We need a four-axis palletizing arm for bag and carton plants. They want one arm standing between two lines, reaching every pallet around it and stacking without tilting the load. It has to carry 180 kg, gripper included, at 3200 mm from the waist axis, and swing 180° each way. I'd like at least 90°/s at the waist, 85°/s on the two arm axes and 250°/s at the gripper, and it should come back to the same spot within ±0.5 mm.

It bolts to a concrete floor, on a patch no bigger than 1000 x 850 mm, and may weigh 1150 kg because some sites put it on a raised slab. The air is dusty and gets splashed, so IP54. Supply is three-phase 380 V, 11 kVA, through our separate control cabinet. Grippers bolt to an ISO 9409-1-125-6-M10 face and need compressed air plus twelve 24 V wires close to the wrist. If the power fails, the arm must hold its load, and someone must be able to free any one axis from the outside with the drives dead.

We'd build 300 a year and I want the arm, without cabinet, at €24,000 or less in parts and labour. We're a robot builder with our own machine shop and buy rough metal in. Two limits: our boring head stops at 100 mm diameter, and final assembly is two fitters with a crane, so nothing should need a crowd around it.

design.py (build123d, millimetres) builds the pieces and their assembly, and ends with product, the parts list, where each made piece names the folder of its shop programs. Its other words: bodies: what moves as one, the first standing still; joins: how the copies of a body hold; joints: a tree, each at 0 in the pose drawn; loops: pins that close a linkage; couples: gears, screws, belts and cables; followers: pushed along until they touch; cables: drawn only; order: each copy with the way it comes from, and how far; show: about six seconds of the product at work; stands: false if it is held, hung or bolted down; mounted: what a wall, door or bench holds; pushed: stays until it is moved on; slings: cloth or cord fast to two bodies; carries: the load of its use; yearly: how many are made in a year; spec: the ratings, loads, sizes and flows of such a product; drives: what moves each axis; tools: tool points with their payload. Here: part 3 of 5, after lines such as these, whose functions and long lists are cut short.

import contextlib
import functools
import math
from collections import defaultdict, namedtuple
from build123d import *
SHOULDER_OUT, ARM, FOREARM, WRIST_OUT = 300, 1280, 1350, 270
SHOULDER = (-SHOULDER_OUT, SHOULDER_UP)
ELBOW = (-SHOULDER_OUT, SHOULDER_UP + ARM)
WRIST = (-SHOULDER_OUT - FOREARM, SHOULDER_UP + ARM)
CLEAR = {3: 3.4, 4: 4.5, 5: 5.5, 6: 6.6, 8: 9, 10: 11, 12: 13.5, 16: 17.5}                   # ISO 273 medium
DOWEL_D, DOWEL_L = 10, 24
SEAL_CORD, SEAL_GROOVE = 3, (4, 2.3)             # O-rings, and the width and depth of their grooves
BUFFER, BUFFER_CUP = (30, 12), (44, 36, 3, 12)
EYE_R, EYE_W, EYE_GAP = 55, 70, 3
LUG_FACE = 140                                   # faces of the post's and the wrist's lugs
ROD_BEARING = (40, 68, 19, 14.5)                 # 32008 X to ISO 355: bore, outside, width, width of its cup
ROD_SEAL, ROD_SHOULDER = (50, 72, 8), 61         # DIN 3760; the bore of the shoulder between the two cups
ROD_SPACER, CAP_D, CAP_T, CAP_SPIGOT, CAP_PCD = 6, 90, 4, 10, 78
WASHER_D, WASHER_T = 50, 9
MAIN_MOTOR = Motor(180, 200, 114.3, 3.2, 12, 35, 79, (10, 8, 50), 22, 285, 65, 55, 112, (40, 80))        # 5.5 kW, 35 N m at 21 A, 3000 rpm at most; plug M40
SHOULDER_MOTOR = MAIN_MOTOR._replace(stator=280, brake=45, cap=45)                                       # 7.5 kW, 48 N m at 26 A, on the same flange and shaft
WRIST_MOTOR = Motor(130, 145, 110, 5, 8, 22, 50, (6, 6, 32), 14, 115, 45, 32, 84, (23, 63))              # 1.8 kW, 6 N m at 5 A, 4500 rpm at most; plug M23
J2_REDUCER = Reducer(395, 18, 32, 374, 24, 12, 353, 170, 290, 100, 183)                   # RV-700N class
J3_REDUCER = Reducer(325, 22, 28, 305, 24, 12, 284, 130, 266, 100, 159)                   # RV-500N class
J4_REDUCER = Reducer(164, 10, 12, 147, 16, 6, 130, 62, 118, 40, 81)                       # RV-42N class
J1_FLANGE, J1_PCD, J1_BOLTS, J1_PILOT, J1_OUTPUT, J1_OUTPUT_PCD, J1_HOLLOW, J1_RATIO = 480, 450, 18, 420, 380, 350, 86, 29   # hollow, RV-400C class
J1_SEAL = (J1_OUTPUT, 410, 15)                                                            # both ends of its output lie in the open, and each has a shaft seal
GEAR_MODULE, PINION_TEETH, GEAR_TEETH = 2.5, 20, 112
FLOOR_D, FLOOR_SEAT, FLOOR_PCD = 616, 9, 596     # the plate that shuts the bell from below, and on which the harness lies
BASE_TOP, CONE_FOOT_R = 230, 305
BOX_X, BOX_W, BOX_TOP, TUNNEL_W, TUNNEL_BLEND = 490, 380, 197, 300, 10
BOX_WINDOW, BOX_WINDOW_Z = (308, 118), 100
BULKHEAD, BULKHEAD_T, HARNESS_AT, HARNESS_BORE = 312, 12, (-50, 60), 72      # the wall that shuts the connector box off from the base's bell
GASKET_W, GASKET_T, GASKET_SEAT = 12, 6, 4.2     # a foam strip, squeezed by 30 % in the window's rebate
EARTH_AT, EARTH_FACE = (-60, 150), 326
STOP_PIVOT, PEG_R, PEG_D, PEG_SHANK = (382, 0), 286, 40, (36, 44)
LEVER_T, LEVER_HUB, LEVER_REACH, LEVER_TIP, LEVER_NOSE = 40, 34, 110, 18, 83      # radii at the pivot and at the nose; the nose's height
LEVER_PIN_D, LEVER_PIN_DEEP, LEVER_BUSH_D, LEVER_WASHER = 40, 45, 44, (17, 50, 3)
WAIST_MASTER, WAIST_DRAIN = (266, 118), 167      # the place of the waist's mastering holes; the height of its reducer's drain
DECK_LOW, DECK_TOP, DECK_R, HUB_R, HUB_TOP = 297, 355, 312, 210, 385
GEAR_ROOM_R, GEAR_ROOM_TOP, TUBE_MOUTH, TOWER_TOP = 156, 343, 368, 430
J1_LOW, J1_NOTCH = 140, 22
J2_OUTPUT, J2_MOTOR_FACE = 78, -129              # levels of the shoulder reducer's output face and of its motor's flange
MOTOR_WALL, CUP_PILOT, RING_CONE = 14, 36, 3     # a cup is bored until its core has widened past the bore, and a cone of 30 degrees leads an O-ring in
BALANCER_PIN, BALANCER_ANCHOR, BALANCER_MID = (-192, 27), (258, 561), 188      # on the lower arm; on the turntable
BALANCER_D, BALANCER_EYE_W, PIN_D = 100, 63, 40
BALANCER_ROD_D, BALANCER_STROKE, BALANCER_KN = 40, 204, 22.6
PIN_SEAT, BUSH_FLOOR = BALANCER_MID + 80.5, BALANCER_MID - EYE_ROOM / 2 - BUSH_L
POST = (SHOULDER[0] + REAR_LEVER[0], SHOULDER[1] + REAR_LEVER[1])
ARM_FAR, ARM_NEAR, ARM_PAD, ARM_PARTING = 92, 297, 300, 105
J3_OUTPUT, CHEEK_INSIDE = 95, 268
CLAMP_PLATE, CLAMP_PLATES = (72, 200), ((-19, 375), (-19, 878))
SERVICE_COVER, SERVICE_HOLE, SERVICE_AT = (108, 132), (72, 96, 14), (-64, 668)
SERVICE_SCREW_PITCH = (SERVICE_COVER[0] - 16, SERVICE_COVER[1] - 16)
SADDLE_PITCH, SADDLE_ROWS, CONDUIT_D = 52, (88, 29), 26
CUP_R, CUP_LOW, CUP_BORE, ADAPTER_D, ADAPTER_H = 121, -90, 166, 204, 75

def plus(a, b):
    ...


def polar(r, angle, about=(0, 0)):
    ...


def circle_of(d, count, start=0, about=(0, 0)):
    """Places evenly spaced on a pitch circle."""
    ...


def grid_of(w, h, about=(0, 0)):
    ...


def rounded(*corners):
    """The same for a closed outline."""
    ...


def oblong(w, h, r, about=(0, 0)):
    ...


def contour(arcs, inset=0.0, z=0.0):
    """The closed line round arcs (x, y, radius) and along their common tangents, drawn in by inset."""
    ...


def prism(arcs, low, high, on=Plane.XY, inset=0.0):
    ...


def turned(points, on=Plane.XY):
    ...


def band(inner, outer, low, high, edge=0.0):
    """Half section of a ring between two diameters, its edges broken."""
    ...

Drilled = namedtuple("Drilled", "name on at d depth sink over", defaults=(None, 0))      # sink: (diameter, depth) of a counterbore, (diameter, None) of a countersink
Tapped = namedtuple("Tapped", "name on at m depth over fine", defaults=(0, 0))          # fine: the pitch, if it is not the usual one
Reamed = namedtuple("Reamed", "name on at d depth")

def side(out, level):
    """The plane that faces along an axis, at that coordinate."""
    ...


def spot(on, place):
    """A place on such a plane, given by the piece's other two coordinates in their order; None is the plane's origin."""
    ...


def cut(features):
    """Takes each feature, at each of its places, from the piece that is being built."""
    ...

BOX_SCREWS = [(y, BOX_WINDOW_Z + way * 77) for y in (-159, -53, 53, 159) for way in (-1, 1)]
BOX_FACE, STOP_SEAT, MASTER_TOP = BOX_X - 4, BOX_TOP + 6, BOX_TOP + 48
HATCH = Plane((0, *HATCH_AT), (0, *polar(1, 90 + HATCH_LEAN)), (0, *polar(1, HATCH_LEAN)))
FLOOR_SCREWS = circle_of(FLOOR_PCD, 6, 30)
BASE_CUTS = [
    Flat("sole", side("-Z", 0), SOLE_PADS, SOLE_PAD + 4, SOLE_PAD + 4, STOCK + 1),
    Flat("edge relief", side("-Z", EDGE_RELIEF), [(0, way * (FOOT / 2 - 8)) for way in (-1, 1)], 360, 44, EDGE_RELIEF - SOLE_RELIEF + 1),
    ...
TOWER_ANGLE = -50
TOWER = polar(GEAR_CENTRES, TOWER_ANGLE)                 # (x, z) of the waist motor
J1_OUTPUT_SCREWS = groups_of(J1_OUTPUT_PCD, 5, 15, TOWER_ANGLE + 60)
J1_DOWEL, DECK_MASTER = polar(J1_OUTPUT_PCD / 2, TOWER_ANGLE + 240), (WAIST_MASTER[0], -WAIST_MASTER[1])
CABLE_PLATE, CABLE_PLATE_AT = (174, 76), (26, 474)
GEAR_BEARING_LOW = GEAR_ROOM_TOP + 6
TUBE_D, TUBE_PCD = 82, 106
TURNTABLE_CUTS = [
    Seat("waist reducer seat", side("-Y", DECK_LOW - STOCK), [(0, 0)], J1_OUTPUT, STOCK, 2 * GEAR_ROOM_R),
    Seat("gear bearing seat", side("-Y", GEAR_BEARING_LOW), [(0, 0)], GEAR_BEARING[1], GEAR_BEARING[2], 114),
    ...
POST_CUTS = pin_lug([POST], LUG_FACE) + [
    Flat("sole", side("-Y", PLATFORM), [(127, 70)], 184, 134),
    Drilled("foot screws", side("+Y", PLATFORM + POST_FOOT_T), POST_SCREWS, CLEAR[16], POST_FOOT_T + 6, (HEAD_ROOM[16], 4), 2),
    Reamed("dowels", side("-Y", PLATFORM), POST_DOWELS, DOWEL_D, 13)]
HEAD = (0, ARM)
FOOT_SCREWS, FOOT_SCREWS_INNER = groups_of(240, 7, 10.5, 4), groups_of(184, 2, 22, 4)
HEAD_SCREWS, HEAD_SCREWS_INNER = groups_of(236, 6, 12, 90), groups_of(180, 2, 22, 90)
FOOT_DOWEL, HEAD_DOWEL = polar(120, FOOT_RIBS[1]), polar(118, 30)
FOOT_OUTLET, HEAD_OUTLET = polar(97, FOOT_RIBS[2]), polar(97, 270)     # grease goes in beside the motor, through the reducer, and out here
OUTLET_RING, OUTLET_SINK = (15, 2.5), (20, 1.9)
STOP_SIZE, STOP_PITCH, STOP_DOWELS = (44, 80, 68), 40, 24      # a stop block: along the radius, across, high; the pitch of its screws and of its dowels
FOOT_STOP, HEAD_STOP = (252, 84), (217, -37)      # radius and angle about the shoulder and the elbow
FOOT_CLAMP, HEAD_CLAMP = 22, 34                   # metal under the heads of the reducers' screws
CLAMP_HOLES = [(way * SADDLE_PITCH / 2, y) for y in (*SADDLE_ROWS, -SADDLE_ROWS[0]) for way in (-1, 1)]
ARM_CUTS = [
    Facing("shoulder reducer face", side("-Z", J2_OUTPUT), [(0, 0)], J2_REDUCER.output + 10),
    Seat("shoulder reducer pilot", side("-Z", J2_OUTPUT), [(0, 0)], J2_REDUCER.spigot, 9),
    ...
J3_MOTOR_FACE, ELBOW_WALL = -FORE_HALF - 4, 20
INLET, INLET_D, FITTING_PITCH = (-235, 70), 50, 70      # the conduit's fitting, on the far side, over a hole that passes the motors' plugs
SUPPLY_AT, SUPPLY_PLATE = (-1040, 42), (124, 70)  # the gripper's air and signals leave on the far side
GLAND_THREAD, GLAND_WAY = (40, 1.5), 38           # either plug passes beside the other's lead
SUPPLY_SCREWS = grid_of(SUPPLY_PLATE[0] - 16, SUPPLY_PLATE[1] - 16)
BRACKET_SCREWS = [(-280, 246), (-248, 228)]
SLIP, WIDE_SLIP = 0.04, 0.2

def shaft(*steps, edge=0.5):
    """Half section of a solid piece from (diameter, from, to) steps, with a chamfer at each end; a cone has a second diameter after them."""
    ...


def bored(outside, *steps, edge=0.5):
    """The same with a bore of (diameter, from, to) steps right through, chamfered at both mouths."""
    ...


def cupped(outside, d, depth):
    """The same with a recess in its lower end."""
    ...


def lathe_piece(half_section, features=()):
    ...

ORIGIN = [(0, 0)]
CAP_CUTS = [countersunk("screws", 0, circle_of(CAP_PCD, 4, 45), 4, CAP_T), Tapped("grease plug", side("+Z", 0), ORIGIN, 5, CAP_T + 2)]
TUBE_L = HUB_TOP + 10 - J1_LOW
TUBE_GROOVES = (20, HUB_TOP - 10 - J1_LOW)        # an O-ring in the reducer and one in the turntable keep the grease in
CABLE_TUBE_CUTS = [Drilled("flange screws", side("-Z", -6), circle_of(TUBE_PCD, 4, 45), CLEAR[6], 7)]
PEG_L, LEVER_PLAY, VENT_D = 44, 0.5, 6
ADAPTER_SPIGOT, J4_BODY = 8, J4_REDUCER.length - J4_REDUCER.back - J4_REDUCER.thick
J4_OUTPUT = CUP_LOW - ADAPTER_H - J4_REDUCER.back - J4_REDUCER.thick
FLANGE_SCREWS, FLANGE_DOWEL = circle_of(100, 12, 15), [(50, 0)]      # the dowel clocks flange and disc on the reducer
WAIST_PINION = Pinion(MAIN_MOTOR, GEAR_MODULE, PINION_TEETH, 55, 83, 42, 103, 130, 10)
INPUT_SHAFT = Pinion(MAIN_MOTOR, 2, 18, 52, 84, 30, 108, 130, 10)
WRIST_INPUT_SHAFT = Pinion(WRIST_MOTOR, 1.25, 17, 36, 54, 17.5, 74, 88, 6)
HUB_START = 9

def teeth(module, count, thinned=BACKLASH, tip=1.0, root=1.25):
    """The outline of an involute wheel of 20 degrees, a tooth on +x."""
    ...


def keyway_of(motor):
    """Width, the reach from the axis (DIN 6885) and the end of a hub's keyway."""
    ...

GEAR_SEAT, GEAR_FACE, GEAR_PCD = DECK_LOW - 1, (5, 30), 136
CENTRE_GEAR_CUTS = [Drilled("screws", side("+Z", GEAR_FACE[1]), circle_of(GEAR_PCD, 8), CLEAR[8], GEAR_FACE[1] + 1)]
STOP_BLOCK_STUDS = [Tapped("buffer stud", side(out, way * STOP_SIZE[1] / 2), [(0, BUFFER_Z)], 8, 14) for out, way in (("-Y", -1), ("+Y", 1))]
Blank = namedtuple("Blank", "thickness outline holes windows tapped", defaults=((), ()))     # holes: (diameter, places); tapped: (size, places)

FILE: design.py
SADDLE_W, SADDLE_T = 16, 2
CLAMP_PLATE_BLANK = Blank(5, oblong(*CLAMP_PLATE, 4), [(CLEAR[6], CLAMP_HOLES + circle_of(SADDLE_PITCH, 2, 0, (0, sum(SADDLE_ROWS) / 2)))])
SERVICE_SCREWS = grid_of(*SERVICE_SCREW_PITCH)
SERVICE_COVER_BLANK = Blank(2, oblong(*SERVICE_COVER, 6), [(CLEAR[5], SERVICE_SCREWS)])
CABLE_PLATE_SCREWS, CABLE_SADDLE = grid_of(CABLE_PLATE[0] - 16, CABLE_PLATE[1] - 16), -52
CABLE_PLATE_BLANK = Blank(6, oblong(*CABLE_PLATE, 4), [(CLEAR[6], CABLE_PLATE_SCREWS)], tapped=[(6, [(CABLE_SADDLE, way * SADDLE_PITCH / 2) for way in (-1, 1)])])
# The connector plate, seen from behind
SOCKETS, SOCKET_CUT, SOCKET_SCREWS = [(-122, 0), (-60, 0)], (35, 112), (32, 130)
BUTTONS, AIR_INLET, UNION_THREAD = [(4, 45 - 30 * k) for k in range(4)], (-20, -30), (20, 1.5)
SUPPLY_PORTS = [(-22, 0), (22, 0)]
SUPPLY_PLATE_BLANK = Blank(3, oblong(*SUPPLY_PLATE, 6), [(CLEAR[5], SUPPLY_SCREWS), (UNION_THREAD[0] + 0.4, SUPPLY_PORTS)])
BOARD_SIZE, BOARD_AT, BOARD_POST = (110, 52), [(88, 30), (88, -27)], 10
BOARD_HOLES = grid_of(BOARD_SIZE[0] - 10, BOARD_SIZE[1] - 10)
# The battery board comes out on a lid of its own, so that the cells are changed with the power on and the box shut.
LID_WINDOW, LID_RIM, LID_GASKET, LID_GAP = plus(BOARD_SIZE, (4, 4)), 12, 2, 1.6
LID_SCREWS = grid_of(LID_WINDOW[0] + LID_RIM - 1, LID_WINDOW[1] + LID_RIM - 1)
BATTERY_LID_BLANK = Blank(3, oblong(*plus(LID_WINDOW, (2 * LID_RIM, 2 * LID_RIM)), 6), [(CLEAR[4], LID_SCREWS)])
CONNECTOR_PLATE_BLANK = Blank(4, oblong(BOX_W - 10, 178, 6),
                              [(CLEAR[6], [(y, z - BOX_WINDOW_Z) for y, z in BOX_SCREWS]), (8.2, BUTTONS), (UNION_THREAD[0] + 0.4, [AIR_INLET])],
                              [*(oblong(*SOCKET_CUT, 2, at) for at in SOCKETS), oblong(*LID_WINDOW, 3, BOARD_AT[1])],
                              [(4, [*(p for at in SOCKETS for p in grid_of(*SOCKET_SCREWS, at)), *(plus(BOARD_AT[1], p) for p in LID_SCREWS)])])
# The floor plate has four weep holes, and the threads of the saddle that holds the harness.
BUNDLE_D, BUNDLE_PITCH, BUNDLE_SADDLE = 54, 84, (30, 196)
FLOOR_PLATE_BLANK = Blank(3, [(0, 0, FLOOR_D / 2)], [(CLEAR[6], FLOOR_SCREWS), (8, circle_of(FLOOR_D - 70, 4))], tapped=[(6, circle_of(BUNDLE_PITCH, 2, 90, BUNDLE_SADDLE))])


def sheet_piece(blank):
    with BuildPart() as piece:
        with BuildSketch():
            add(Face(contour(blank.outline)))
            for window in blank.windows:
                add(Face(contour(window)), mode=Mode.SUBTRACT)
            for d, places in (*blank.holes, *blank.tapped):
                with Locations(*places):
                    Circle(d / 2, mode=Mode.SUBTRACT)
        extrude(amount=blank.thickness)
    return piece.part


def make_clamp_plate():
    return sheet_piece(CLAMP_PLATE_BLANK)


def make_service_cover():
    return sheet_piece(SERVICE_COVER_BLANK)


def make_cable_plate():
    return sheet_piece(CABLE_PLATE_BLANK)


def make_supply_plate():
    return sheet_piece(SUPPLY_PLATE_BLANK)


def make_connector_plate():
    return sheet_piece(CONNECTOR_PLATE_BLANK)


def make_battery_lid():
    return sheet_piece(BATTERY_LID_BLANK)


def make_floor_plate():
    return sheet_piece(FLOOR_PLATE_BLANK)


# The conduit's bracket on the triangle: its origin is the middle of the line where its shelf bends away
BRACKET_AT, BRACKET_TILT, BRACKET_T, BRACKET_W, BRACKET_SHELF = (-196, 286), -30, 6, 92, 82
BRACKET_HOLES = [Vector(*p).sub(Vector(*BRACKET_AT)).rotate(Axis.Z, -BRACKET_TILT).to_tuple()[:2] for p in BRACKET_SCREWS]
BRACKET_CORNERS = [(-BRACKET_W / 2, -47, 8), (-68, -65, 8), (-64, -92, 8), (4, -92, 8), (BRACKET_W / 2, -35, 20)]
BRACKET_SADDLE, SADDLE_SKEW = (-20, -46), 35      # (x, z) on the shelf; the saddle points the conduit toward the far side


def make_conduit_bracket():
    half, t = BRACKET_W / 2, BRACKET_T
    with BuildPart() as bracket:
        add(prism(rounded((-half, 20, 2), *BRACKET_CORNERS, (half, 20, 2)), 0, t))
        split(bisect_by=Plane.XZ)
        with BuildSketch(Plane.YZ.offset(-half)):
            with Locations((0, -1.5 * t)):
                Circle(2.5 * t)
                Circle(1.5 * t, mode=Mode.SUBTRACT)
                Rectangle(3 * t, 3 * t, align=Align.MIN, mode=Mode.INTERSECT)
            with Locations((1.5 * t, -1.5 * t)):
                Rectangle(t, BRACKET_SHELF - 1.5 * t, align=(Align.MIN, Align.MAX))
        extrude(amount=BRACKET_W)
        cut([Drilled("screws", side("+Z", t), BRACKET_HOLES, CLEAR[8], t + 1), BRACKET_TAPS])
    return bracket.part


BRACKET_TAPS = Tapped("saddle screws", side("+Y", 2.5 * BRACKET_T), circle_of(SADDLE_PITCH, 2, 90 + SADDLE_SKEW, BRACKET_SADDLE), 6, BRACKET_T + 2.5)
BRAKE_PLUGS, BATTERY_PLUG = {"supply": (26, 19), "brakes": (-20, 19), "buttons": (26, -19)}, (46, 0)
BOARD_BLANK = Blank(1.6, oblong(*BOARD_SIZE, 3), [(3.5, BOARD_HOLES)])


CELL_HOLDERS = [(-14, 11), (-14, -11)]            # Keystone 2460, each with two fixing holes


def make_battery_board():
    return sheet_piece(BOARD_BLANK._replace(holes=[*BOARD_BLANK.holes, (2.6, [plus(at, (way * 23.3, way * -6)) for at in CELL_HOLDERS for way in (-1, 1)])]))


def make_brake_release_board():
    return sheet_piece(BOARD_BLANK)


# ================================================================ bought parts, to their standards and catalogues
HEADS = {3: (5.5, 2.5), 4: (7, 3), 5: (8.5, 4), 6: (10, 5), 8: (13, 6), 10: (16, 8), 12: (18, 10), 16: (24, 14)}       # ISO 4762: head and key
BUTTON_HEADS = {3: (5.7, 1.65), 4: (7.6, 2.2), 5: (9.5, 2.75), 6: (10.5, 3.3), 8: (14, 4.4)}                                           # ISO 7380


@functools.cache
def screw(standard, m, length):
    r, (head, key) = m / 2, HEADS.get(m)
    tip = [(0, -length), (r - m / 10, -length), (r, m / 10 - length)]
    if standard == "ISO4762":
        top, outline = m, [(r, 0), (head / 2, 0), (head / 2, 0.9 * m), (head / 2 - m / 10, m)]
    elif standard == "ISO7380":
        wide, top = BUTTON_HEADS[m]
        key, outline = key - 1, [(r, 0), (wide / 2, 0), (wide / 2, 0.15 * top), (0.43 * wide, 0.55 * top), (0.27 * wide, top)]
    elif standard == "ISO10642":
        top, key, outline = 0, 0.66 * m, [(r, -0.62 * m), (1.12 * m, 0)]
    else:
        top, key, outline = 0, m / 2, [(r, 0)]
    with BuildPart() as piece:
        add(turned([*tip, *outline, (0, top)]))
        with BuildSketch(Plane.XY.offset(top)):
            RegularPolygon(key / 2, 6, major_radius=False)
        extrude(amount=-0.4 * m, mode=Mode.SUBTRACT)
    return piece.part


@functools.cache
def ring(inner, outer, width, edge=0.3):
    return lathe_piece(band(inner, outer, 0, width, edge))


@functools.cache
def dowel(d, length):
    return lathe_piece(shaft((d, 0, length), edge=1))


@functools.cache
def o_ring(bore, cord):
    return Solid.make_torus((bore + cord) / 2, cord / 2)


@functools.cache
def taper_cone(bore, outside, width, cup):
    """Inner ring with its rollers; the wide end is at z = 0."""
    r, step = bore / 2, (outside - bore) / 2
    return lathe_piece([(r + 0.5, 0), (r + 0.42 * step, 0), (r + 0.42 * step, 2), (r + 0.82 * step - 0.03, 2), (r + 0.82 * step - 0.03, width - cup), (r + 0.62 * step - 0.03, width - 2), (r + 0.3 * step, width - 2), (r + 0.3 * step, width), (r + 0.5, width), (r, width - 0.5), (r, 0.5)])


@functools.cache
def taper_cup(bore, outside, width, cup):
    """Outer ring, where it lies on its cone: the thick face is at z = width."""
    r, step, thin = bore / 2, (outside - bore) / 2, width - cup
    return lathe_piece([(r + 0.82 * step, thin), (outside / 2 - 0.5, thin), (outside / 2, thin + 0.5), (outside / 2, width - 0.5), (outside / 2 - 0.5, width), (r + 0.62 * step, width), (r + 0.62 * step, width - 2)])


@functools.cache
def ball_race(bore, outside, width, outer):
    mid = (bore + outside) / 4
    track = [(mid + 1.5, 0), (mid + 1.5, 3), (mid + 3, width / 2), (mid + 1.5, width - 3), (mid + 1.5, width)]
    return lathe_piece([*track, (outside / 2, width), (outside / 2, 0)] if outer else [(bore / 2, 0), (bore / 2, width), (mid - 2.5, width), (mid - 2.5, width - 2), *[(r - 0.03, z) for r, z in track[3:0:-1]], (mid - 2.5, 2), (mid - 2.5, 0)])


@functools.cache
def lip_seal(bore, outside, width):
    a, b = bore / 2, outside / 2
    return lathe_piece([(a + 1.5, 0), (b, 0), (b, width), (b - 1.5, width), (b - 1.5, 1.5), (a + 2.5, 1.5), (a + 1.8, width - 1), (a + 0.6, width - 1), (a - 0.2, width - 2.2)])


@functools.cache
def locknut(thread, outside, width):
    with BuildPart() as nut:
        add(turned([(thread / 2, 0), (outside / 2 - 5, 0), (outside / 2, 3), (outside / 2, width), (thread / 2, width)]))
        with PolarLocations(outside / 2, 4):
            Box(6, 7, 3 * width, mode=Mode.SUBTRACT)
    return nut.part


def octagon(motor, corner):
    half = motor.square / 2
    near = corner * math.sqrt(2) - half
    return rounded(*[(*Vector(half, y).rotate(Axis.Z, a).to_tuple()[:2], motor.square / 12) for a in (0, 90, 180, 270) for y in (-near, near)])


def socket_places(motor):
    """Where the power and the encoder plug sit, on the motor's +x side."""
    back = motor.stator + motor.brake
    return (motor.square / 2 + 10, 0, 30 - motor.stator), (motor.cap_d / 2 + 8, 0, -back - motor.cap / 2)


def add_socket(place, d):
    with BuildSketch(Plane.YZ.offset(place[0])) as sketch:
        with Locations((0, place[2])):
            Circle(d / 2)
    extrude(sketch.sketch, amount=-14)


ENCODER_PLUG, PLUG_GRIP = (17, 45), 7             # M17 round plug: thread and length


@functools.cache
def motor_stator(m):
    with BuildPart() as stator:
        add(prism(oblong(m.square, m.square, m.square * 0.19), -m.flange, 0))
        add(prism(octagon(m, m.pcd / 2 - 1.05 * m.bolt), -m.stator, -m.flange))
        with Locations((0, 0, -m.flange - 12)), PolarLocations(m.square / 2, 3, 90, 270), GridLocations(1, m.square / 12, 1, 5):
            Box(6, m.square / 30, m.stator - m.flange - 24, align=(Align.CENTER, Align.CENTER, Align.MAX), mode=Mode.SUBTRACT)      # cooling ribs
        add(turned(shaft((m.pilot - SLIP, -1, m.pilot_l))))
        add_socket(socket_places(m)[0], m.plug[0])
        add(turned([(0, -m.stator), (m.shaft / 2 + 2.6, -m.stator), (m.shaft / 2 + 2.6, 15 - m.stator), (m.square * 0.27, 15 - m.stator), (m.square * 0.27, -m.flange - 8), (m.shaft / 2 + 2.55, -m.flange - 8), (m.shaft / 2 + 2.55, 8), (0, 8)]), mode=Mode.SUBTRACT)
        cut([Drilled("screws", side("+Z", 0), circle_of(m.pcd, 4, 45), CLEAR[m.bolt], m.flange)])
    return stator.part


@functools.cache
def motor_rotor(m):
    drum, journal, back = m.square * 0.54 - 1.5, m.shaft + 5, m.stator + m.brake
    with BuildPart() as rotor:
        add(turned(shaft((12, 8 - back - m.cap, -m.stator - 22), (m.square * 0.6, -m.stator - 22, -m.stator - 14), (journal, -m.stator - 14, 15.2 - m.stator), (drum, 15.2 - m.stator, -m.flange - 8.2), (journal, -m.flange - 8.2, 8), (m.shaft - 0.02, 8, m.shaft_l))))
        add(motor_key(m), mode=Mode.SUBTRACT)
        cut([Tapped("end screw", side("+Z", m.shaft_l), ORIGIN, end_screw(m), 2.4 * end_screw(m))])
    return rotor.part


def end_screw(m):
    return (WRIST_INPUT_SHAFT if m == WRIST_MOTOR else INPUT_SHAFT).screw


@functools.cache
def motor_key(m):
    """DIN 6885 A, where it lies in the shaft."""
    w, h, length = m.key
    top = keyway_of(m)[1] - 0.3
    return prism([(0, HUB_START + 3 + w / 2, w / 2 - 0.01), (0, HUB_START + 3 + length - w / 2, w / 2 - 0.01)], top - h, top, Plane.YZ)

@functools.cache
def motor_brake(m):
    back = m.stator + m.brake
    with BuildPart() as brake:
        add(prism(octagon(m, m.pcd / 2 - 1.05 * m.bolt), -back, -m.stator, inset=m.square / 45))
        fillet(brake.edges().group_by(Axis.Z)[0], m.square / 20)
        add(turned([(0, -back), (7, -back), (7, -m.stator - 22.3), (m.square * 0.3 + 1, -m.stator - 22.3), (m.square * 0.3 + 1, -m.stator - 13.7), (m.shaft / 2 + 4, -m.stator - 13.7), (m.shaft / 2 + 4, -m.stator), (0, -m.stator)]), mode=Mode.SUBTRACT)
    return brake.part


@functools.cache
def motor_encoder(m):
    back, r = m.stator + m.brake, m.cap_d / 2
    with BuildPart() as encoder:
        add(turned([(6.1, -back), (r, -back), (r - 1, 10 - back - m.cap), (r - 10, -back - m.cap), (0, -back - m.cap), (0, 6 - back - m.cap), (6.1, 6 - back - m.cap)]))
        add_socket(socket_places(m)[1], ENCODER_PLUG[0])
    return encoder.part


@functools.cache
def plug(d, length):
    """A keyed round plug with its coupling nut, its mating face at z = 0."""
    return lathe_piece(cupped(shaft((d + 5, -PLUG_GRIP, 0.5 * length), (d - 2, 0.5 * length, length), edge=1), d, PLUG_GRIP))


def output_holes(r):
    """(size, places, depth) of the tapped holes in a reducer's output."""
    return {J2_REDUCER: [(12, FOOT_SCREWS, 22), (16, FOOT_SCREWS_INNER, 28)], J3_REDUCER: [(12, HEAD_SCREWS, 22), (16, HEAD_SCREWS_INNER, 31)], J4_REDUCER: [(8, FLANGE_SCREWS, 18)]}[r]


def output_ways(r):
    face = side("+Z", 0)
    if r == J4_REDUCER:
        return [Reamed("dowel", face, FLANGE_DOWEL, 6, 9), Tapped("grease outlet", side("+Z", 7), ORIGIN, 10, 22, fine=1)]
    dowel_at, outlet = (FOOT_DOWEL, FOOT_OUTLET) if r == J2_REDUCER else (HEAD_DOWEL, HEAD_OUTLET)
    return [Reamed("dowel", face, [dowel_at], DOWEL_D, 13), Drilled("grease way", face, [outlet], 8, r.length)]


def input_of(r):
    """The input shaft of a reducer, and how far its motor's flange lies behind the output face."""
    return {J2_REDUCER: (INPUT_SHAFT, J2_OUTPUT - J2_MOTOR_FACE), J3_REDUCER: (INPUT_SHAFT, J3_OUTPUT - J3_MOTOR_FACE), J4_REDUCER: (WRIST_INPUT_SHAFT, CUP_LOW + ADAPTER_SPIGOT - J4_OUTPUT)}[r]


def ring_groove(r):
    return -r.back - r.thick - 12


@functools.cache
def reducer_case(r):
    """Cycloidal reducers: the output face is at z = 0, the motor toward -z."""
    seat, inner, pilot, groove = -r.back - r.thick, r.output / 2 + 0.05, (r.pilot - SLIP) / 2, ring_groove(r)
    collar = r.pcd / 2 - r.bolt + 1
    with BuildPart() as case:
        add(turned([(inner, -r.length + 4), (pilot - 6 * (r.flange > 200) - 0.5, -r.length + 4), (pilot - 6 * (r.flange > 200) - 0.5, seat - 19), (pilot, seat - 18), (pilot, groove - 2), (pilot - 2.3, groove - 2), (pilot - 2.3, groove + 2), (pilot, groove + 2),
                    (pilot, seat), (r.flange / 2, seat), (r.flange / 2, -r.back), (collar, -r.back), (collar, -3), (inner, -3), (inner, -r.back), (inner - 5, -r.back), (inner - 5, seat - 14), (inner, seat - 14)]))
        cut([Drilled("screws", side("+Z", -r.back), circle_of(r.pcd, r.count, 180 / r.count), CLEAR[r.bolt], r.thick)])
    return case.part


@functools.cache
def reducer_output(r):
    p, behind = input_of(r)
    seat, outer, room = -r.back - r.thick, r.output / 2, p.hub / 2 + 4
    with BuildPart() as output:
        add(turned([(0, 7), (r.spigot / 2 - 1, 7), ((r.spigot - SLIP) / 2, 6), ((r.spigot - SLIP) / 2, 0), (outer, 0), (outer, 0.05 - r.back), (outer - 5, 0.05 - r.back), (outer - 5, seat - 14.05), (outer, seat - 14.05), (outer, -r.length),
                    (room, -r.length), (room, p.start - behind - 1), (room + 4, p.start - behind - 1), (room + 4, p.end - behind + 1), (room, p.end - behind + 1), (room, p.end - behind + 3), (0, p.end - behind + 3)]))
        cut([Tapped("output screws", side("+Z", 0), places, m, depth) for m, places, depth in output_holes(r)] + output_ways(r))
    return output.part


@functools.cache
def reducer_input(r):
    """The first stage's sun, splined for the input shaft."""
    p, behind = input_of(r)
    with BuildPart() as sun:
        with BuildSketch(Plane.XY.offset(p.start - behind - 0.9)):
            Circle(p.hub / 2 + 7.95)
            add(teeth(p.module, p.teeth, -0.1, 1.2, 1.0), mode=Mode.SUBTRACT)
        extrude(amount=p.end - p.start + 1.8)
    return sun.part


J1_CASE_LOW, J1_CASE_TOP, J1_INPUT_D = J1_LOW + 5, DECK_LOW - 9, 160
J1_CASE_SCREWS = circle_of(J1_PCD, J1_BOLTS, 5)
J1_BEARINGS = (WAIST_DRAIN + 15, J1_CASE_TOP - 30)


def make_waist_reducer_case():
    inner, pilot, seal, (low, high) = J1_OUTPUT / 2 + 10.05, (J1_PILOT - WIDE_SLIP) / 2, J1_SEAL[1] / 2, J1_BEARINGS
    with BuildPart() as case:
        add(turned([(seal + 1, J1_CASE_LOW), (pilot - 1, J1_CASE_LOW), (pilot, J1_CASE_LOW + 4), (pilot, BASE_TOP), (J1_FLANGE / 2 - 2, BASE_TOP), (J1_FLANGE / 2, BASE_TOP + 2), (J1_FLANGE / 2, J1_CASE_TOP),
                    (seal + 1, J1_CASE_TOP), (seal, J1_CASE_TOP - 2), (seal, J1_CASE_TOP - J1_SEAL[2]), (inner, J1_CASE_TOP - J1_SEAL[2]), (inner, high), (inner - 6, high), (inner - 6, low), (inner, low),
                    (inner, J1_CASE_LOW + J1_SEAL[2]), (seal, J1_CASE_LOW + J1_SEAL[2]), (seal, J1_CASE_LOW + 2)]))
        add([prism(oblong(50, 46, 12, (J1_PCD / 2 + 11, 0)), J1_CASE_TOP - J1_NOTCH, J1_CASE_TOP + 1).rotate(Axis.Z, 5 + 360 * k / J1_BOLTS) for k in range(J1_BOLTS)], mode=Mode.SUBTRACT)
        cut([Drilled("screws", side("+Z", J1_CASE_TOP - J1_NOTCH), J1_CASE_SCREWS, CLEAR[16], J1_CASE_TOP - J1_NOTCH - BASE_TOP),
             Tapped("drain", side("+Y", pilot), [(0, WAIST_DRAIN)], 10, 10, fine=1)])
    return case.part


def upright_places(places):
    """(x, z) on a link that lies on its side, as (x, y) on a piece that is drawn upright."""
    return [(x, -z) for x, z in places]


def make_waist_reducer_output():
    end, outer, bore, (low, high) = J1_OUTPUT / 2, J1_OUTPUT / 2 + 10, (TUBE_D + 0.1) / 2, J1_BEARINGS
    with BuildPart() as output:
        add(turned([(bore, J1_LOW + RING_CONE), (bore + 1.7, J1_LOW), (end - 2, J1_LOW), (end, J1_LOW + 4), (end, low - 8), (outer, low - 8), (outer, low - 0.05), (outer - 6, low - 0.05), (outer - 6, high + 0.05), (outer, high + 0.05),
                    (outer, high + 10), (end, high + 10), (end, DECK_LOW - 6), (end - SLIP / 2, DECK_LOW - 6), (end - SLIP / 2, DECK_LOW - 1), (end - 0.6, DECK_LOW),
                    (J1_INPUT_D / 2 + 0.05, DECK_LOW), (J1_INPUT_D / 2 + 0.05, GEAR_SEAT - 19.95), (J1_INPUT_D / 2 + 5.05, GEAR_SEAT - 19.95), (J1_INPUT_D / 2 + 5.05, GEAR_SEAT - 40.05), (bore, GEAR_SEAT - 40.05)]))
        cut([Drilled("screws", side("-Z", J1_LOW), upright_places(J1_OUTPUT_SCREWS), CLEAR[16], DECK_LOW - J1_LOW), Tapped("tube screws", side("-Z", J1_LOW), circle_of(TUBE_PCD, 4, 45), 6, 14),
             Reamed("dowel", side("+Z", DECK_LOW), upright_places([J1_DOWEL]), DOWEL_D, 13)])
    return output.part


def make_waist_reducer_input():
    with BuildPart() as sleeve:
        add(turned(bored(shaft((J1_INPUT_D + 10, GEAR_SEAT - 40, GEAR_SEAT - 20), (J1_INPUT_D, GEAR_SEAT - 20, GEAR_SEAT)), (J1_HOLLOW, GEAR_SEAT - 40, GEAR_SEAT - 6), (100, GEAR_SEAT - 6, GEAR_SEAT))))
        cut([Tapped("gear screws", side("+Z", GEAR_SEAT), circle_of(GEAR_PCD, 8), 8, 18)])
    return sleeve.part


# The balancer is drawn along +z from its front eye, whose pin lies along y
BALANCER_FRONT = plus(SHOULDER, BALANCER_PIN)
BALANCER_L, BARREL_L, CLOTH, CUFF = math.dist(BALANCER_FRONT, BALANCER_ANCHOR), 460, 1, 12
BALANCER_TILT = math.degrees(math.atan2(BALANCER_ANCHOR[1] - BALANCER_FRONT[1], BALANCER_ANCHOR[0] - BALANCER_FRONT[0]))


def balancer_eye(way):
    eye = prism([(0, 0, 38), (0, way * 38, 22)], 1.5 - BALANCER_EYE_W / 2, BALANCER_EYE_W / 2 - 1.5, Plane.XZ) + prism([(0, 0, 26)], -BALANCER_EYE_W / 2, BALANCER_EYE_W / 2, Plane.XZ)
    return eye - prism([(0, 0, PIN_D / 2 + 0.02)], -40, 40, Plane.XZ)


BARREL_BORE, PISTON_AT, BELLOWS_END = 88, 62 + BALANCER_STROKE - 2, 74


def make_balancer_barrel():
    """With the charging valve under its front end."""
    r, gland = BALANCER_D / 2, BALANCER_ROD_D / 2 + 0.05
    with BuildPart() as barrel:
        add(turned([(0, 46), (r - 22, 46), (r - 16, 52), (r, 70), (r, BARREL_L - CUFF), (r - CLOTH, BARREL_L - CUFF), (r - CLOTH, BARREL_L), (gland, BARREL_L), (gland, BARREL_L - 30), (BARREL_BORE / 2, BARREL_L - 30), (BARREL_BORE / 2, 76), (r - 20, 62), (0, 62)]))
        add(balancer_eye(1))
        add(turned(shaft((16, r - 3, r + 6), (10, r + 6, r + 14)), Plane((0, 0, 110), (0, 1, 0), (-1, 0, 0))))
    return barrel.part


def make_balancer_rod():
    """From the rear eye: hollow and open to the gas, with a guide ring at its inner end."""
    end, r = PISTON_AT - BALANCER_L, BALANCER_ROD_D / 2
    with BuildPart() as rod:
        add(turned([(0, -74), (r - 7, -74), (r - 7, end), (r, end), (r, end + 14), (BARREL_BORE / 2 - 0.05, end + 14), (BARREL_BORE / 2 - 0.05, end + 30), (r, end + 30), (r, -54), (18, -50), (0, -50)]))
        add(balancer_eye(-1))
    return rod.part


def make_bellows():
    """Of coated cloth, with a cuff on the barrel and one on the rod."""
    start, end, r = BARREL_L + 1, BALANCER_L - BELLOWS_END, BALANCER_D / 2
    folds = [(r - 14 * (k % 2) - 3, start + 6 + (end - start - 14) * k / 21) for k in range(22)]
    line = [(r - CLOTH, BARREL_L - CUFF), (r - CLOTH, start), *folds, (BALANCER_ROD_D / 2, end), (BALANCER_ROD_D / 2, end + CUFF)]
    return lathe_piece(line + [(x + CLOTH, z) for x, z in line[::-1]])


def make_bellows_clip():
    """A worm-drive hose clip, its screw on top."""
    r = BALANCER_D / 2
    with BuildPart() as clip:
        add(ring(BALANCER_D, BALANCER_D + 2, CUFF))
        with Locations((r + 0.5, 0, CUFF / 2)):
            Box(5, 18, CUFF, align=(Align.MIN, Align.CENTER, Align.CENTER))
        add(turned(shaft((11, -9, 9), (7, 9, 17)), Plane((r + 6.5, 0, CUFF / 2), (1, 0, 0), (0, 1, 0))))
    return clip.part


IN_SADDLE, IN_BUNDLE_SADDLE = CONDUIT_D / 2 + 0.2, 20.7      # how high the middle of what they hold lies


def saddle(d, pitch, high):
    """A two-hole pipe saddle; what it holds runs along y."""
    r = d / 2 + 0.2
    with BuildPart() as piece:
        with BuildSketch(Plane.XZ):
            Rectangle(pitch + 14, SADDLE_T, align=(Align.CENTER, Align.MIN))
            for reach, mode in ((r + SADDLE_T, Mode.ADD), (r, Mode.SUBTRACT)):
                Rectangle(2 * reach, high, align=(Align.CENTER, Align.MIN), mode=mode)
                with Locations((0, high)):
                    Circle(reach, mode=mode)
            split(bisect_by=Plane.XZ, keep=Keep.BOTTOM)
        extrude(amount=SADDLE_W / 2, both=True)
        with GridLocations(pitch, 1, 2, 1):
            Hole(CLEAR[6] / 2)
    return piece.part


def make_saddle():
    return saddle(CONDUIT_D, SADDLE_PITCH, IN_SADDLE)


def make_harness_saddle():
    return saddle(BUNDLE_D, BUNDLE_PITCH, IN_BUNDLE_SADDLE)


def make_conduit_fitting():
    """In two halves, which close round the conduit behind its plugs; drawn as one"""
    with BuildPart() as fitting:
        add(prism([(-FITTING_PITCH / 2, 0, 8), (0, -2, 29), (FITTING_PITCH / 2, 0, 8), (0, 2, 29)], 0, 6))
        add(turned(shaft((38, 0, 34), (42, 34, 50), edge=1)))
        Hole(CONDUIT_D / 2)
        with GridLocations(FITTING_PITCH, 1, 2, 1):
            Hole(CLEAR[5] / 2)
    return fitting.part


# The leads' diameters, and their places in the gland and round the waist axis.
MAIN_LEAD, ELBOW_TAIL, WRIST_LEAD, ENCODER_LEAD, AIR_HOSE = 15, 12, 9, 6, 8
GLAND_LEADS = ((WRIST_LEAD, 4.5), (ENCODER_LEAD, -6))
HARNESS = {"waist": ((MAIN_LEAD, (12, 13)), (ENCODER_LEAD, (22, -4))), "shoulder": ((MAIN_LEAD, (-12, 13)), (ENCODER_LEAD, (-22, -4))), "arm": ((CONDUIT_D, (0, -14)),)}
GROMMET_FLANGE, LUG_T = 6, 2


def make_gland():
    """Split like the conduit's fitting, with an insert for two leads."""
    r = GLAND_THREAD[0] / 2
    with BuildPart() as gland:
        add(turned([(0, -11), (r, -11), (r, 0), (r + 1, 0), (r + 1, 18), (r - 2, 24), (0, 24)]))
        with BuildSketch(Plane.XY, Plane.XY.offset(9)):
            RegularPolygon(r + 2, 6, major_radius=False)
        extrude(amount=6)
        for d, x in GLAND_LEADS:
            with Locations((x, 0)):
                Hole(d / 2)
    return gland.part


def make_harness_grommet():
    """A slit rubber stopper that grips each lead and shuts the bore round them."""
    with BuildPart() as grommet:
        add(turned(shaft((HARNESS_BORE + 1.6, -20, 0), (HARNESS_BORE + 14, 0, GROMMET_FLANGE), edge=2)))
        for d, at in sum(HARNESS.values(), ()):
            with Locations(at):
                Hole(d / 2)
    return grommet.part


def make_gasket():
    with BuildPart() as gasket:
        add(prism(oblong(*BOX_WINDOW, 12), -GASKET_T, 0, inset=0.5 - GASKET_W))
        add(prism(oblong(*BOX_WINDOW, 12), -GASKET_T, 0, inset=0.5), mode=Mode.SUBTRACT)
    return gasket.part


def make_lid_gasket():
    """Punched for the lid's screws."""
    return sheet_piece(BATTERY_LID_BLANK._replace(thickness=LID_GASKET, windows=[oblong(*LID_WINDOW, 3)]))


def make_earth_lug():
    """A ring terminal with its toothed washer; the wire leaves along +x."""
    with BuildPart() as lug:
        add(prism([(0, 0, 6), (12, 0, 3)], 0, LUG_T))
        add(prism([(0, 3.2, 3.2)], 11, 21, Plane.YZ))
        Hole(CLEAR[6] / 2)
    return lug.part


BUFFER_STUD, NIPPLE_THREAD, DRAIN_L, UNION_L = 13, 5.5, 62, 24


def make_buffer():
    return lathe_piece([(0, -BUFFER_STUD), (4, -BUFFER_STUD), (4, 0), (BUFFER[0] / 2, 0), (BUFFER[0] / 2, BUFFER[1] - 2), (BUFFER[0] / 2 - 2, BUFFER[1]), (0, BUFFER[1])])


def hexagonal(outline, flats, low, high):
    """A turned fitting with a hexagon between two levels."""
    with BuildPart() as fitting:
        add(turned(outline))
        with BuildSketch(Plane.XY.offset(low)):
            RegularPolygon(flats / 2, 6, major_radius=False)
            Circle(min(r for r, _ in outline) or flats / 4, mode=Mode.SUBTRACT)
        extrude(amount=high - low)
    return fitting.part


def make_grease_nipple():
    return hexagonal(shaft((10, -NIPPLE_THREAD, 0), (8, 0, 4), (5, 4, 6), (6.5, 6, 10)), 11, 0, 3)


def make_drain_pipe():
    """With its cap; it starts at the reducer's case."""
    return hexagonal(cupped(shaft((10, -8, 0), (12, 0, DRAIN_L), edge=1), 6, DRAIN_L), 14, DRAIN_L - 12, DRAIN_L - 1)


def make_air_union():
    """A quick coupling outside, whose valve is shut until a hose is plugged in; a push-in end for the robot's hose inside."""
    with BuildPart() as union:
        add(hexagonal(shaft((UNION_THREAD[0], -UNION_L, 0), (22, 0, 4), (17, 4, 16)), 24, 0, 4))
        add([turned(band(0, AIR_HOSE, -UNION_L, -6)), turned(band(0, 9.5, 2, 16))], mode=Mode.SUBTRACT)
    return union.part


def make_tool_socket():
    return hexagonal(shaft((UNION_THREAD[0], -UNION_L, 0), (22, 0, 4), (15, 4, 16)), 24, 0, 4)


def make_panel_nut():
    return hexagonal(band(UNION_THREAD[0], 23, 0, 4), 24, 0, 4)


def make_socket():
    """Han 24 B bulkhead housing with its insert and two levers."""
    with BuildPart() as socket:
        add(prism(oblong(43, 140, 4), 0, 4))
        add(prism(oblong(42, 120, 5), 4, 27))
        add(prism(oblong(SOCKET_CUT[0] - 2, SOCKET_CUT[1] - 2, 2), -22, 0))
        add(prism(oblong(30, 101, 3), 14, 28), mode=Mode.SUBTRACT)
        add([prism([(way * 34, 12, 7), (way * 56, 22, 14)], x, x + 2, Plane.YZ) for way in (-1, 1) for x in (-23, 21)])
        add([prism([(way * 55, 31, 4)], -22, 22, Plane.YZ) for way in (-1, 1)])
        with Locations(*grid_of(*SOCKET_SCREWS)):
            Hole(CLEAR[4] / 2)
    return socket.part


BUTTON_RING, BUTTON_GROOVE = (9, 1.5), 1.15


def make_button():
    """A panel push button, its shoulder at z = 0 with a groove for its O-ring; thread M8 x 0.75."""
    with BuildPart() as button:
        add(turned(shaft((15, -12, 0), (8, 0, 8), (5, 8, 12))))
        add(turned(band(BUTTON_RING[0], BUTTON_RING[0] + 4, -BUTTON_GROOVE, 1, 0.1)), mode=Mode.SUBTRACT)
        with Locations((0, 0, -12)):
            Box(6, 0.6, 4, align=(Align.CENTER, Align.CENTER, Align.MAX))
    return button.part


def make_button_nut():
    with BuildPart() as nut:
        with BuildSketch():
            RegularPolygon(6.5, 6, major_radius=False)
            Circle(4, mode=Mode.SUBTRACT)
        extrude(amount=4)
    return nut.part


def make_board_post():
    """Weld stud with an inside thread, ISO 13918 IT."""
    return lathe_piece([(0, 0), (3.25, 0), (3.25, 0.8), (2.5, 0.8), (2.5, BOARD_POST), (1.5, BOARD_POST), (1.5, BOARD_POST - 6), (0, BOARD_POST - 6)])


# ================================================================ where each copy goes, in the order of assembly
LYING = Rot(90, 0, 0)
FLIP = Rot(180, 0, 0)
NEAR, FAR, UP, DOWN, FRONT, REAR = (0, -1, 0), (0, 1, 0), (0, 0, 1), (0, 0, -1), (-1, 0, 0), (1, 0, 0)
AT_SHOULDER, AT_ELBOW, AT_WRIST, AT_POST = (LYING * Pos(*p) for p in (SHOULDER, ELBOW, WRIST, POST))
FLANGE_AXIS = Pos(WRIST[0] - WRIST_OUT, 0, WRIST[1])
PLACES, BODIES, JOINS, ORDER, SCREWS = defaultdict(list), defaultdict(list, base=[]), [], [], {}
open_steps = [ORDER]
SCREW_NAMES = {"ISO4762": "Cap screw", "ISO7380": "Button screw", "ISO10642": "Countersunk screw", "ISO4026": "Set screw"}


def xyz(v):
    return [round(c, 4) + 0.0 for c in v]


def point(frame, x=0, y=0, z=0):
    return (frame * Pos(x, y, z)).position


def axis(frame, way=1):
    return xyz(point(frame, z=way) - frame.position)


def book(piece, body, at):
    PLACES[piece].append(at)
    BODIES[body].append(f"{piece}-{len(PLACES[piece])}")
    return BODIES[body][-1]


def put(copies, way, travel, **more):
    open_steps[-1].append({"put": copies, "from": xyz(way), "travel": travel, **more})
    return copies


def fit(piece, body, places, way=None, travel=120):
    """One step: copies of a piece go to their places, along their own axis unless a way is given."""
    places = places if isinstance(places, list) else [places]
    return put([book(piece, body, at) for at in places], way or axis(places[0]), travel)


def drive_in(standard, m, length, body, places, painted=False):
    """Cap screws are class 12.9, the others 10.9; those that lie in a casting's face are painted over with it. All go in with thread locker, which is left out"""
    name = f"{SCREW_NAMES[standard]} M{m}x{length}" + " painted" * painted
    SCREWS[name] = f"{standard} M{m}x{length}"
    return fit(name, body, places, travel=length + 60)


@contextlib.contextmanager
def built_aside(name):
    open_steps.append([])
    yield
    ORDER.append({"group": name, "steps": open_steps.pop()})


def holes(frame, features, name, lift=0):
    """The places of a feature's holes, so far above their mouths."""
    return [frame * Plane(spot(f.on, p), f.on.x_dir, f.on.z_dir).location * Pos(0, 0, lift) for f in features if f.name == name for p in f.at]


def spread(frame, places, z=0):
    return [frame * Pos(*p, z) for p in places]


def fit_seal(size, body, housing, at, way):
    JOINS.append([*fit(f"Seal {size[0]}x{size[1]}", body, at, way), housing, "press"])


def fit_end_washer(body, top):
    fit("End washer", body, top)
    drive_in("ISO10642", 12, 30, body, top)


def fit_cap(body, top):
    fit("Cap", body, top)
    drive_in("ISO10642", 4, 12, body, holes(top, CAP_CUTS, "screws"))
    fit("Cap plug", body, top, travel=60)


def fit_rod_pin(body, lug_face):
    fit("Rod pin", body, lug_face)
    fit_end_washer(body, lug_face * Pos(0, 0, -EYE_W) * FLIP)


def pivot_frames(face, bearing, spigot, shoulder):
    """Where the back and the front bearing of a pair lie, under a cap's spigot."""
    return face * Pos(0, 0, -spigot - 2 * bearing[2] - shoulder), face * Pos(0, 0, -spigot) * FLIP


def load_pivot(size, pin, eye, housing, frames, seal, back):
    """On the bench both cups go against the shoulder, and the seal shuts the back cone in: that cone then finds the pin before the seal's lip meets its collar."""
    for at, way in zip(frames, (FAR, NEAR)):
        fit(f"Bearing {size} cup", eye, at, way)
    fit(f"Bearing {size} cone", pin, frames[0], FAR)
    fit_seal(seal, eye, housing, back, FAR)


def rod_frames(eye_face):
    return pivot_frames(eye_face, ROD_BEARING, CAP_T + CAP_SPIGOT, ROD_SPACER)


def load_rod_eye(pin, eye, housing, eye_face):
    load_pivot("32008", pin, eye, housing, rod_frames(eye_face), ROD_SEAL, eye_face * Pos(0, 0, -EYE_W))


def close_rod_eye(pin, eye, eye_face):
    """The end washer clamps both cones on the spacer, which sets their preload."""
    back, front = rod_frames(eye_face)
    fit("Rod inner spacer", pin, back * Pos(0, 0, ROD_BEARING[2]))
    fit("Bearing 32008 cone", pin, front, NEAR)
    fit_end_washer(pin, front * FLIP * Pos(0, 0, WASHER_T))
    fit_cap(eye, eye_face)


def fit_dowels(body, casting, places, piece="Dowel"):
    JOINS.extend([pin, casting, "press"] for pin in fit(piece, body, places))


def fit_union(piece, body, at, wall):
    fit(piece, body, at, travel=60)
    fit("Panel nut", body, at * Pos(0, 0, -wall) * FLIP, travel=40)


MOTOR_NAMES, MOTORS = {MAIN_MOTOR: "Main motor", SHOULDER_MOTOR: "Shoulder motor", WRIST_MOTOR: "Wrist motor"}, {}
PLUG_NAMES = {MAIN_MOTOR: "Power plug", WRIST_MOTOR: "Wrist power plug"}


def fit_motor(joint, body, m, p, pinion_name, flange, phase=0):
    """A motor takes its key and pinion on the bench, and goes in with them on its O-ring."""
    name, frame, rotor, turning = MOTOR_NAMES[m], MOTOR_NAMES[p.motor], f"{joint} rotor", flange * Rot(0, 0, phase)
    with built_aside(f"{joint} motor"):
        parts = put([book(f"{name} stator", body, flange), book(f"{name} rotor", rotor, turning), book(f"{name} brake", body, flange), book(f"{name} encoder", body, flange)], axis(flange), 10)
        fit(f"{frame} key", rotor, turning, axis(turning * Rot(0, 90, 0)), 30)
        fit(pinion_name, rotor, turning)
        drive_in("ISO4762", p.screw, 40 if m == WRIST_MOTOR else 60, rotor, turning * Pos(0, 0, p.end - p.screw - 1))
    fit(f"{frame} O-ring", body, flange * Pos(0, 0, SEAL_GROOVE[1] / 2), axis(flange, -1), 60)
    put([f"@{joint} motor"], axis(flange, -1), 500)
    drive_in("ISO4762", m.bolt, 30 if m == WRIST_MOTOR else 40, body, spread(flange * FLIP, circle_of(m.pcd, 4, 45), m.flange))
    sockets = [flange * Pos(*at) * Rot(0, 90, 0) for at in socket_places(m)]
    fit(PLUG_NAMES[p.motor], body, sockets[0], travel=30)
    fit("Encoder plug", body, sockets[1], travel=30)
    MOTORS[joint] = {"by": parts[:2], "flange": flange, "ends": [at * Pos(0, 0, size[1]) for at, size in zip(sockets, (m.plug, ENCODER_PLUG))]}


def fit_reducer(joint, r, case, output, at, length):
    name = f"{joint.capitalize()} reducer"
    with built_aside(f"{joint} reducer"):
        put([book(f"{name} case", case, at), book(f"{name} output", output, at), book(f"{name} input", f"{joint} rotor", at)], axis(at), 10)
        fit(f"{name} O-ring", case, at * Pos(0, 0, ring_groove(r)), axis(at, -1), 200)
    put([f"@{joint} reducer"], axis(at), 400)
    drive_in("ISO4762", r.bolt, length, case, spread(at, circle_of(r.pcd, r.count, 180 / r.count), -r.back), painted=True)


def fit_saddle(body, at, length):
    fit("Saddle", body, at, travel=40)
    drive_in("ISO7380", 6, length, body, spread(at, circle_of(SADDLE_PITCH, 2), SADDLE_T))


def fit_buffer(body, face):
    """The buffer's stud clamps its cup."""
    fit("Buffer cup", body, face, travel=15)
    fit("Buffer", body, face * Pos(0, 0, BUFFER_CUP[2]), travel=30)


def fit_stop(stop, about):
    at = AT_SHOULDER * Pos(*polar(*stop, about), ARM_FAR - 2) * Rot(0, 0, stop[1]) * FLIP
    fit_dowels("lower arm", "Lower arm-1", spread(at, circle_of(STOP_DOWELS, 2), -13))
    fit("Stop block", "lower arm", at)
    drive_in("ISO4762", 16, 90, "lower arm", spread(at, circle_of(STOP_PITCH, 2, 90), STOP_SIZE[2]))
    for stud in holes(at, STOP_BLOCK_STUDS, "buffer stud"):
        fit_buffer("lower arm", stud)


def fit_balancer_bush(body, casting, at):
    JOINS.append([*fit("Balancer bush", body, at * Pos(0, 0, BUSH_FLOOR), travel=200), casting, "press"])


# ---------------------------------------------------------------- base, waist and turntable: built on a stand, since some screws go in from below
ON_FLOOR, GEAR_TURN = Location(), Rot(0, 0, -TOWER_ANGLE)
LEVER_AT = Pos(*STOP_PIVOT, STOP_SEAT)
with built_aside("waist reducer"):
    put([book("Waist reducer case", "base", ON_FLOOR), book("Waist reducer output", "turntable", ON_FLOOR), book("Waist reducer input", "centre gear", GEAR_TURN)], UP, 10)
    for at, way in ((Pos(0, 0, J1_CASE_LOW), DOWN), (Pos(0, 0, J1_CASE_TOP) * FLIP, UP)):
        fit_seal(J1_SEAL, "base", "Waist reducer case-1", at, way)
    fit("Centre gear", "centre gear", GEAR_TURN * Pos(0, 0, GEAR_SEAT))
    drive_in("ISO4762", 8, 45, "centre gear", holes(GEAR_TURN * Pos(0, 0, GEAR_SEAT), CENTRE_GEAR_CUTS, "screws"))
    put([book("Gear bearing inner ring", "centre gear", Pos(0, 0, GEAR_BEARING_LOW)), book("Gear bearing outer ring", "turntable", Pos(0, 0, GEAR_BEARING_LOW))], UP, 40)
with built_aside("turntable"):
    fit("Turntable", "turntable", LYING, UP, 10)
    JOINS.append([*fit("Stop peg", "turntable", Pos(-PEG_R, 0, DECK_LOW), DOWN), "Turntable-1", "press"])
    fit_dowels("turntable", "Turntable-1", holes(LYING, TURNTABLE_CUTS, "waist reducer dowel", -13))
    fit_balancer_bush("turntable", "Turntable-1", LYING * Pos(*BALANCER_ANCHOR))
    fit("Grease nipple", "turntable", holes(LYING, TURNTABLE_CUTS, "waist grease ports"), travel=60)
    fit("Grease plug", "turntable", holes(LYING, TURNTABLE_CUTS, "shoulder grease ports"), travel=60)
with built_aside("cable tube"):
    fit("Cable tube", "turntable", Pos(0, 0, J1_LOW))
    for z in TUBE_GROOVES:
        fit("Cable tube O-ring", "turntable", Pos(0, 0, J1_LOW + z + 2), travel=TUBE_L)
with built_aside("floor plate"):      # the harness is clamped to it before it goes up
    fit("Floor plate", "base", Pos(0, 0, FLOOR_SEAT - FLOOR_PLATE_BLANK.thickness))
    fit("Harness saddle", "base", Pos(*BUNDLE_SADDLE, FLOOR_SEAT) * Rot(0, 0, 90))
    drive_in("ISO7380", 6, 8, "base", spread(ON_FLOOR, circle_of(BUNDLE_PITCH, 2, 90, BUNDLE_SADDLE), FLOOR_SEAT + SADDLE_T))
with built_aside("stop lever"):
    fit("Stop lever", "stop lever", LEVER_AT)
    JOINS.append([*fit("Lever bush", "stop lever", LEVER_AT), "Stop lever-1", "press"])
with built_aside("waist"):
    fit("Base", "base", ON_FLOOR)
    for stud in holes(ON_FLOOR, BASE_CUTS, "buffer studs"):
        fit_buffer("base", stud)
    JOINS.append([*fit("Lever pin", "base", LEVER_AT), "Base-1", "press"])
    put(["@stop lever"], UP, 120)
    fit("Lever washer", "base", LEVER_AT * Pos(0, 0, LEVER_T + LEVER_PLAY))
    drive_in("ISO4762", 16, 20, "base", LEVER_AT * Pos(0, 0, LEVER_T + LEVER_PLAY + LEVER_WASHER[2]))
    put(["@waist reducer"], UP, 200)
    drive_in("ISO4762", 16, 60, "base", spread(ON_FLOOR, J1_CASE_SCREWS, J1_CASE_TOP - J1_NOTCH), painted=True)
    fit("Drain pipe", "base", Plane((0, (J1_PILOT - WIDE_SLIP) / 2, WAIST_DRAIN), UP, FAR).location)
    put(["@turntable"], UP, 200)      # on liquid flange sealant, which shuts the gear room and is left out
    drive_in("ISO4762", 16, 180, "turntable", holes(LYING, TURNTABLE_CUTS, "waist reducer screws", DECK_LOW - J1_LOW))
    put(["@cable tube"], DOWN, 420)
    drive_in("ISO4762", 6, 16, "turntable", holes(Pos(0, 0, J1_LOW), CABLE_TUBE_CUTS, "flange screws"))
    put(["@floor plate"], DOWN, 120)
    drive_in("ISO7380", 6, 16, "base", holes(ON_FLOOR, BASE_CUTS, "floor plate screws", FLOOR_PLATE_BLANK.thickness))
put(["@waist"], UP, 10)
fit("Service cover", "base", HATCH.location)
drive_in("ISO7380", 5, 16, "base", spread(HATCH.location, SERVICE_SCREWS, SERVICE_COVER_BLANK.thickness))
JOINS.append([*fit("Harness grommet", "turntable", Pos(0, 0, J1_LOW + TUBE_L), travel=60), "Cable tube-1", "press"])
JOINS.append([*fit("Harness grommet", "base", Plane((BULKHEAD, *HARNESS_AT), NEAR, REAR).location, travel=220), "Base-1", "press"])
EARTH = Plane((EARTH_FACE, *EARTH_AT), FAR, REAR).location
fit("Earth lug", "base", EARTH, travel=220)
drive_in("ISO4762", 6, 10, "base", EARTH * Pos(0, 0, LUG_T))

PANEL = Plane((BOX_FACE, 0, BOX_WINDOW_Z), (0, 1, 0), REAR).location
PANEL_T = CONNECTOR_PLATE_BLANK.thickness
LID = PANEL * Pos(*BOARD_AT[1], PANEL_T + LID_GAP)
BOARDS = {name: at * Pos(0, 0, -BOARD_POST) * Rot(0, 180, 0) for name, at in (("Brake release board", PANEL * Pos(*BOARD_AT[0])), ("Battery board", LID))}


def weld_posts(board, plate):
    """A board's posts are stud-welded through a template before the plate is coated, so that no screw pierces it."""
    JOINS.extend([post, plate, "weld"] for post in fit("Board post", "base", spread(BOARDS[board], BOARD_HOLES, -BOARD_POST)))


def fit_board(board):
    fit(board, "base", BOARDS[board])
    drive_in("ISO7380", 3, 6, "base", spread(BOARDS[board], BOARD_HOLES, BOARD_BLANK.thickness))


with built_aside("connector plate"):
    fit("Connector plate", "base", PANEL)
    weld_posts("Brake release board", "Connector plate-1")
    JOINS.append([*fit("Gasket", "base", PANEL, FRONT, 40), "Connector plate-1", "glue"])
    for name, at in zip(("Power socket", "Signal socket"), spread(PANEL, SOCKETS, PANEL_T)):
        fit(name, "base", at)
        drive_in("ISO7380", 4, 8, "base", spread(at, grid_of(*SOCKET_SCREWS), 4))
    fit_union("Air union", "base", PANEL * Pos(*AIR_INLET, PANEL_T), PANEL_T)
    fit("Button O-ring", "base", spread(PANEL, BUTTONS, -BUTTON_GROOVE / 2), FRONT, 40)
    fit("Brake release button", "base", spread(PANEL, BUTTONS), FRONT, 40)
    fit("Button nut", "base", spread(PANEL, BUTTONS, PANEL_T), travel=40)
    fit_board("Brake release board")
put(["@connector plate"], REAR, 120)
drive_in("ISO7380", 6, 16, "base", holes(ON_FLOOR, BASE_CUTS, "connector plate screws", PANEL_T))
with built_aside("battery lid"):
    fit("Battery lid", "base", LID)
    weld_posts("Battery board", "Battery lid-1")
    JOINS.append([*fit("Lid gasket", "base", LID * Pos(0, 0, -LID_GASKET), FRONT, 40), "Battery lid-1", "glue"])
    fit_board("Battery board")
put(["@battery lid"], REAR, 80)
drive_in("ISO7380", 4, 10, "base", spread(LID, LID_SCREWS, BATTERY_LID_BLANK.thickness))

fit_motor("waist", "turntable", MAIN_MOTOR, WAIST_PINION, "Waist pinion", Pos(TOWER[0], -TOWER[1], TOWER_TOP) * Rot(0, 0, -TOWER_ANGLE - 90) * FLIP, 180 / PINION_TEETH)
fit_dowels("turntable", "Turntable-1", holes(LYING, TURNTABLE_CUTS, "post dowels", -13))
with built_aside("post"):
    fit("Post", "turntable", LYING, UP, 10)
    fit_rod_pin("turntable", AT_POST * Pos(0, 0, LUG_FACE))
put(["@post"], UP, 120)
drive_in("ISO4762", 16, 45, "turntable", holes(LYING, POST_CUTS, "foot screws", -4), painted=True)

# ---------------------------------------------------------------- shoulder, lower arm and balancer
fit_reducer("shoulder", J2_REDUCER, "turntable", "lower arm", AT_SHOULDER * Pos(0, 0, J2_OUTPUT), 50)
fit_motor("shoulder", "turntable", SHOULDER_MOTOR, INPUT_SHAFT, "Input shaft", AT_SHOULDER * Pos(0, 0, J2_MOTOR_FACE))
with built_aside("lower arm"):
    fit("Lower arm", "lower arm", AT_SHOULDER)
    fit_stop(FOOT_STOP, (0, 0))
    fit_stop(HEAD_STOP, HEAD)
    fit_dowels("lower arm", "Lower arm-1", holes(AT_SHOULDER, ARM_CUTS, "reducer dowels", -13))
    fit("Outlet O-ring", "lower arm", holes(AT_SHOULDER, ARM_CUTS, "grease ways", -OUTLET_SINK[1] / 2), travel=40)
    fit("Grease plug", "lower arm", holes(AT_SHOULDER, ARM_CUTS, "grease outlets"), travel=40)
    fit_balancer_bush("lower arm", "Lower arm-1", AT_SHOULDER * Pos(*BALANCER_PIN))
put(["@lower arm"], NEAR, 400)
drive_in("ISO4762", 12, 40, "lower arm", spread(AT_SHOULDER, FOOT_SCREWS, J2_OUTPUT + FOOT_CLAMP), painted=True)
drive_in("ISO4762", 16, 45, "lower arm", spread(AT_SHOULDER, FOOT_SCREWS_INNER, J2_OUTPUT + FOOT_CLAMP), painted=True)

BARREL = LYING * Plane((*BALANCER_FRONT, BALANCER_MID), (*polar(1, BALANCER_TILT + 90), 0), (*polar(1, BALANCER_TILT), 0)).location
# The balancer is pinned in empty, and charged afterwards by its valve; it is let down the same way before a pin is drawn
BALANCER_SWING = 10       # it goes in below the arm's bosses, and swings up into its forks
with built_aside("balancer"):
    put([book("Balancer barrel", "balancer barrel", BARREL), book("Balancer rod", "balancer rod", BARREL * Pos(0, 0, BALANCER_L)), book("Bellows", "balancer rod", BARREL)], UP, 10)
    clip, = fit("Bellows clip", "balancer barrel", BARREL * Pos(0, 0, BARREL_L - CUFF - 4), travel=400)
    JOINS += [[clip, "Balancer barrel-1", "clamp"], [clip, "Bellows-1", "clamp"]]
put(["@balancer"], axis(LYING * Rot(0, 0, BALANCER_TILT + BALANCER_SWING) * Rot(0, -90, 0)), 950, turn={"at": xyz(point(LYING, BALANCER_ANCHOR[0], BALANCER_FRONT[1])), "axis": NEAR, "angle": BALANCER_SWING})
JOINS.append([*fit("Rear balancer pin", "turntable", LYING * Pos(*BALANCER_ANCHOR, PIN_SEAT), travel=200), "Turntable-1", "press"])
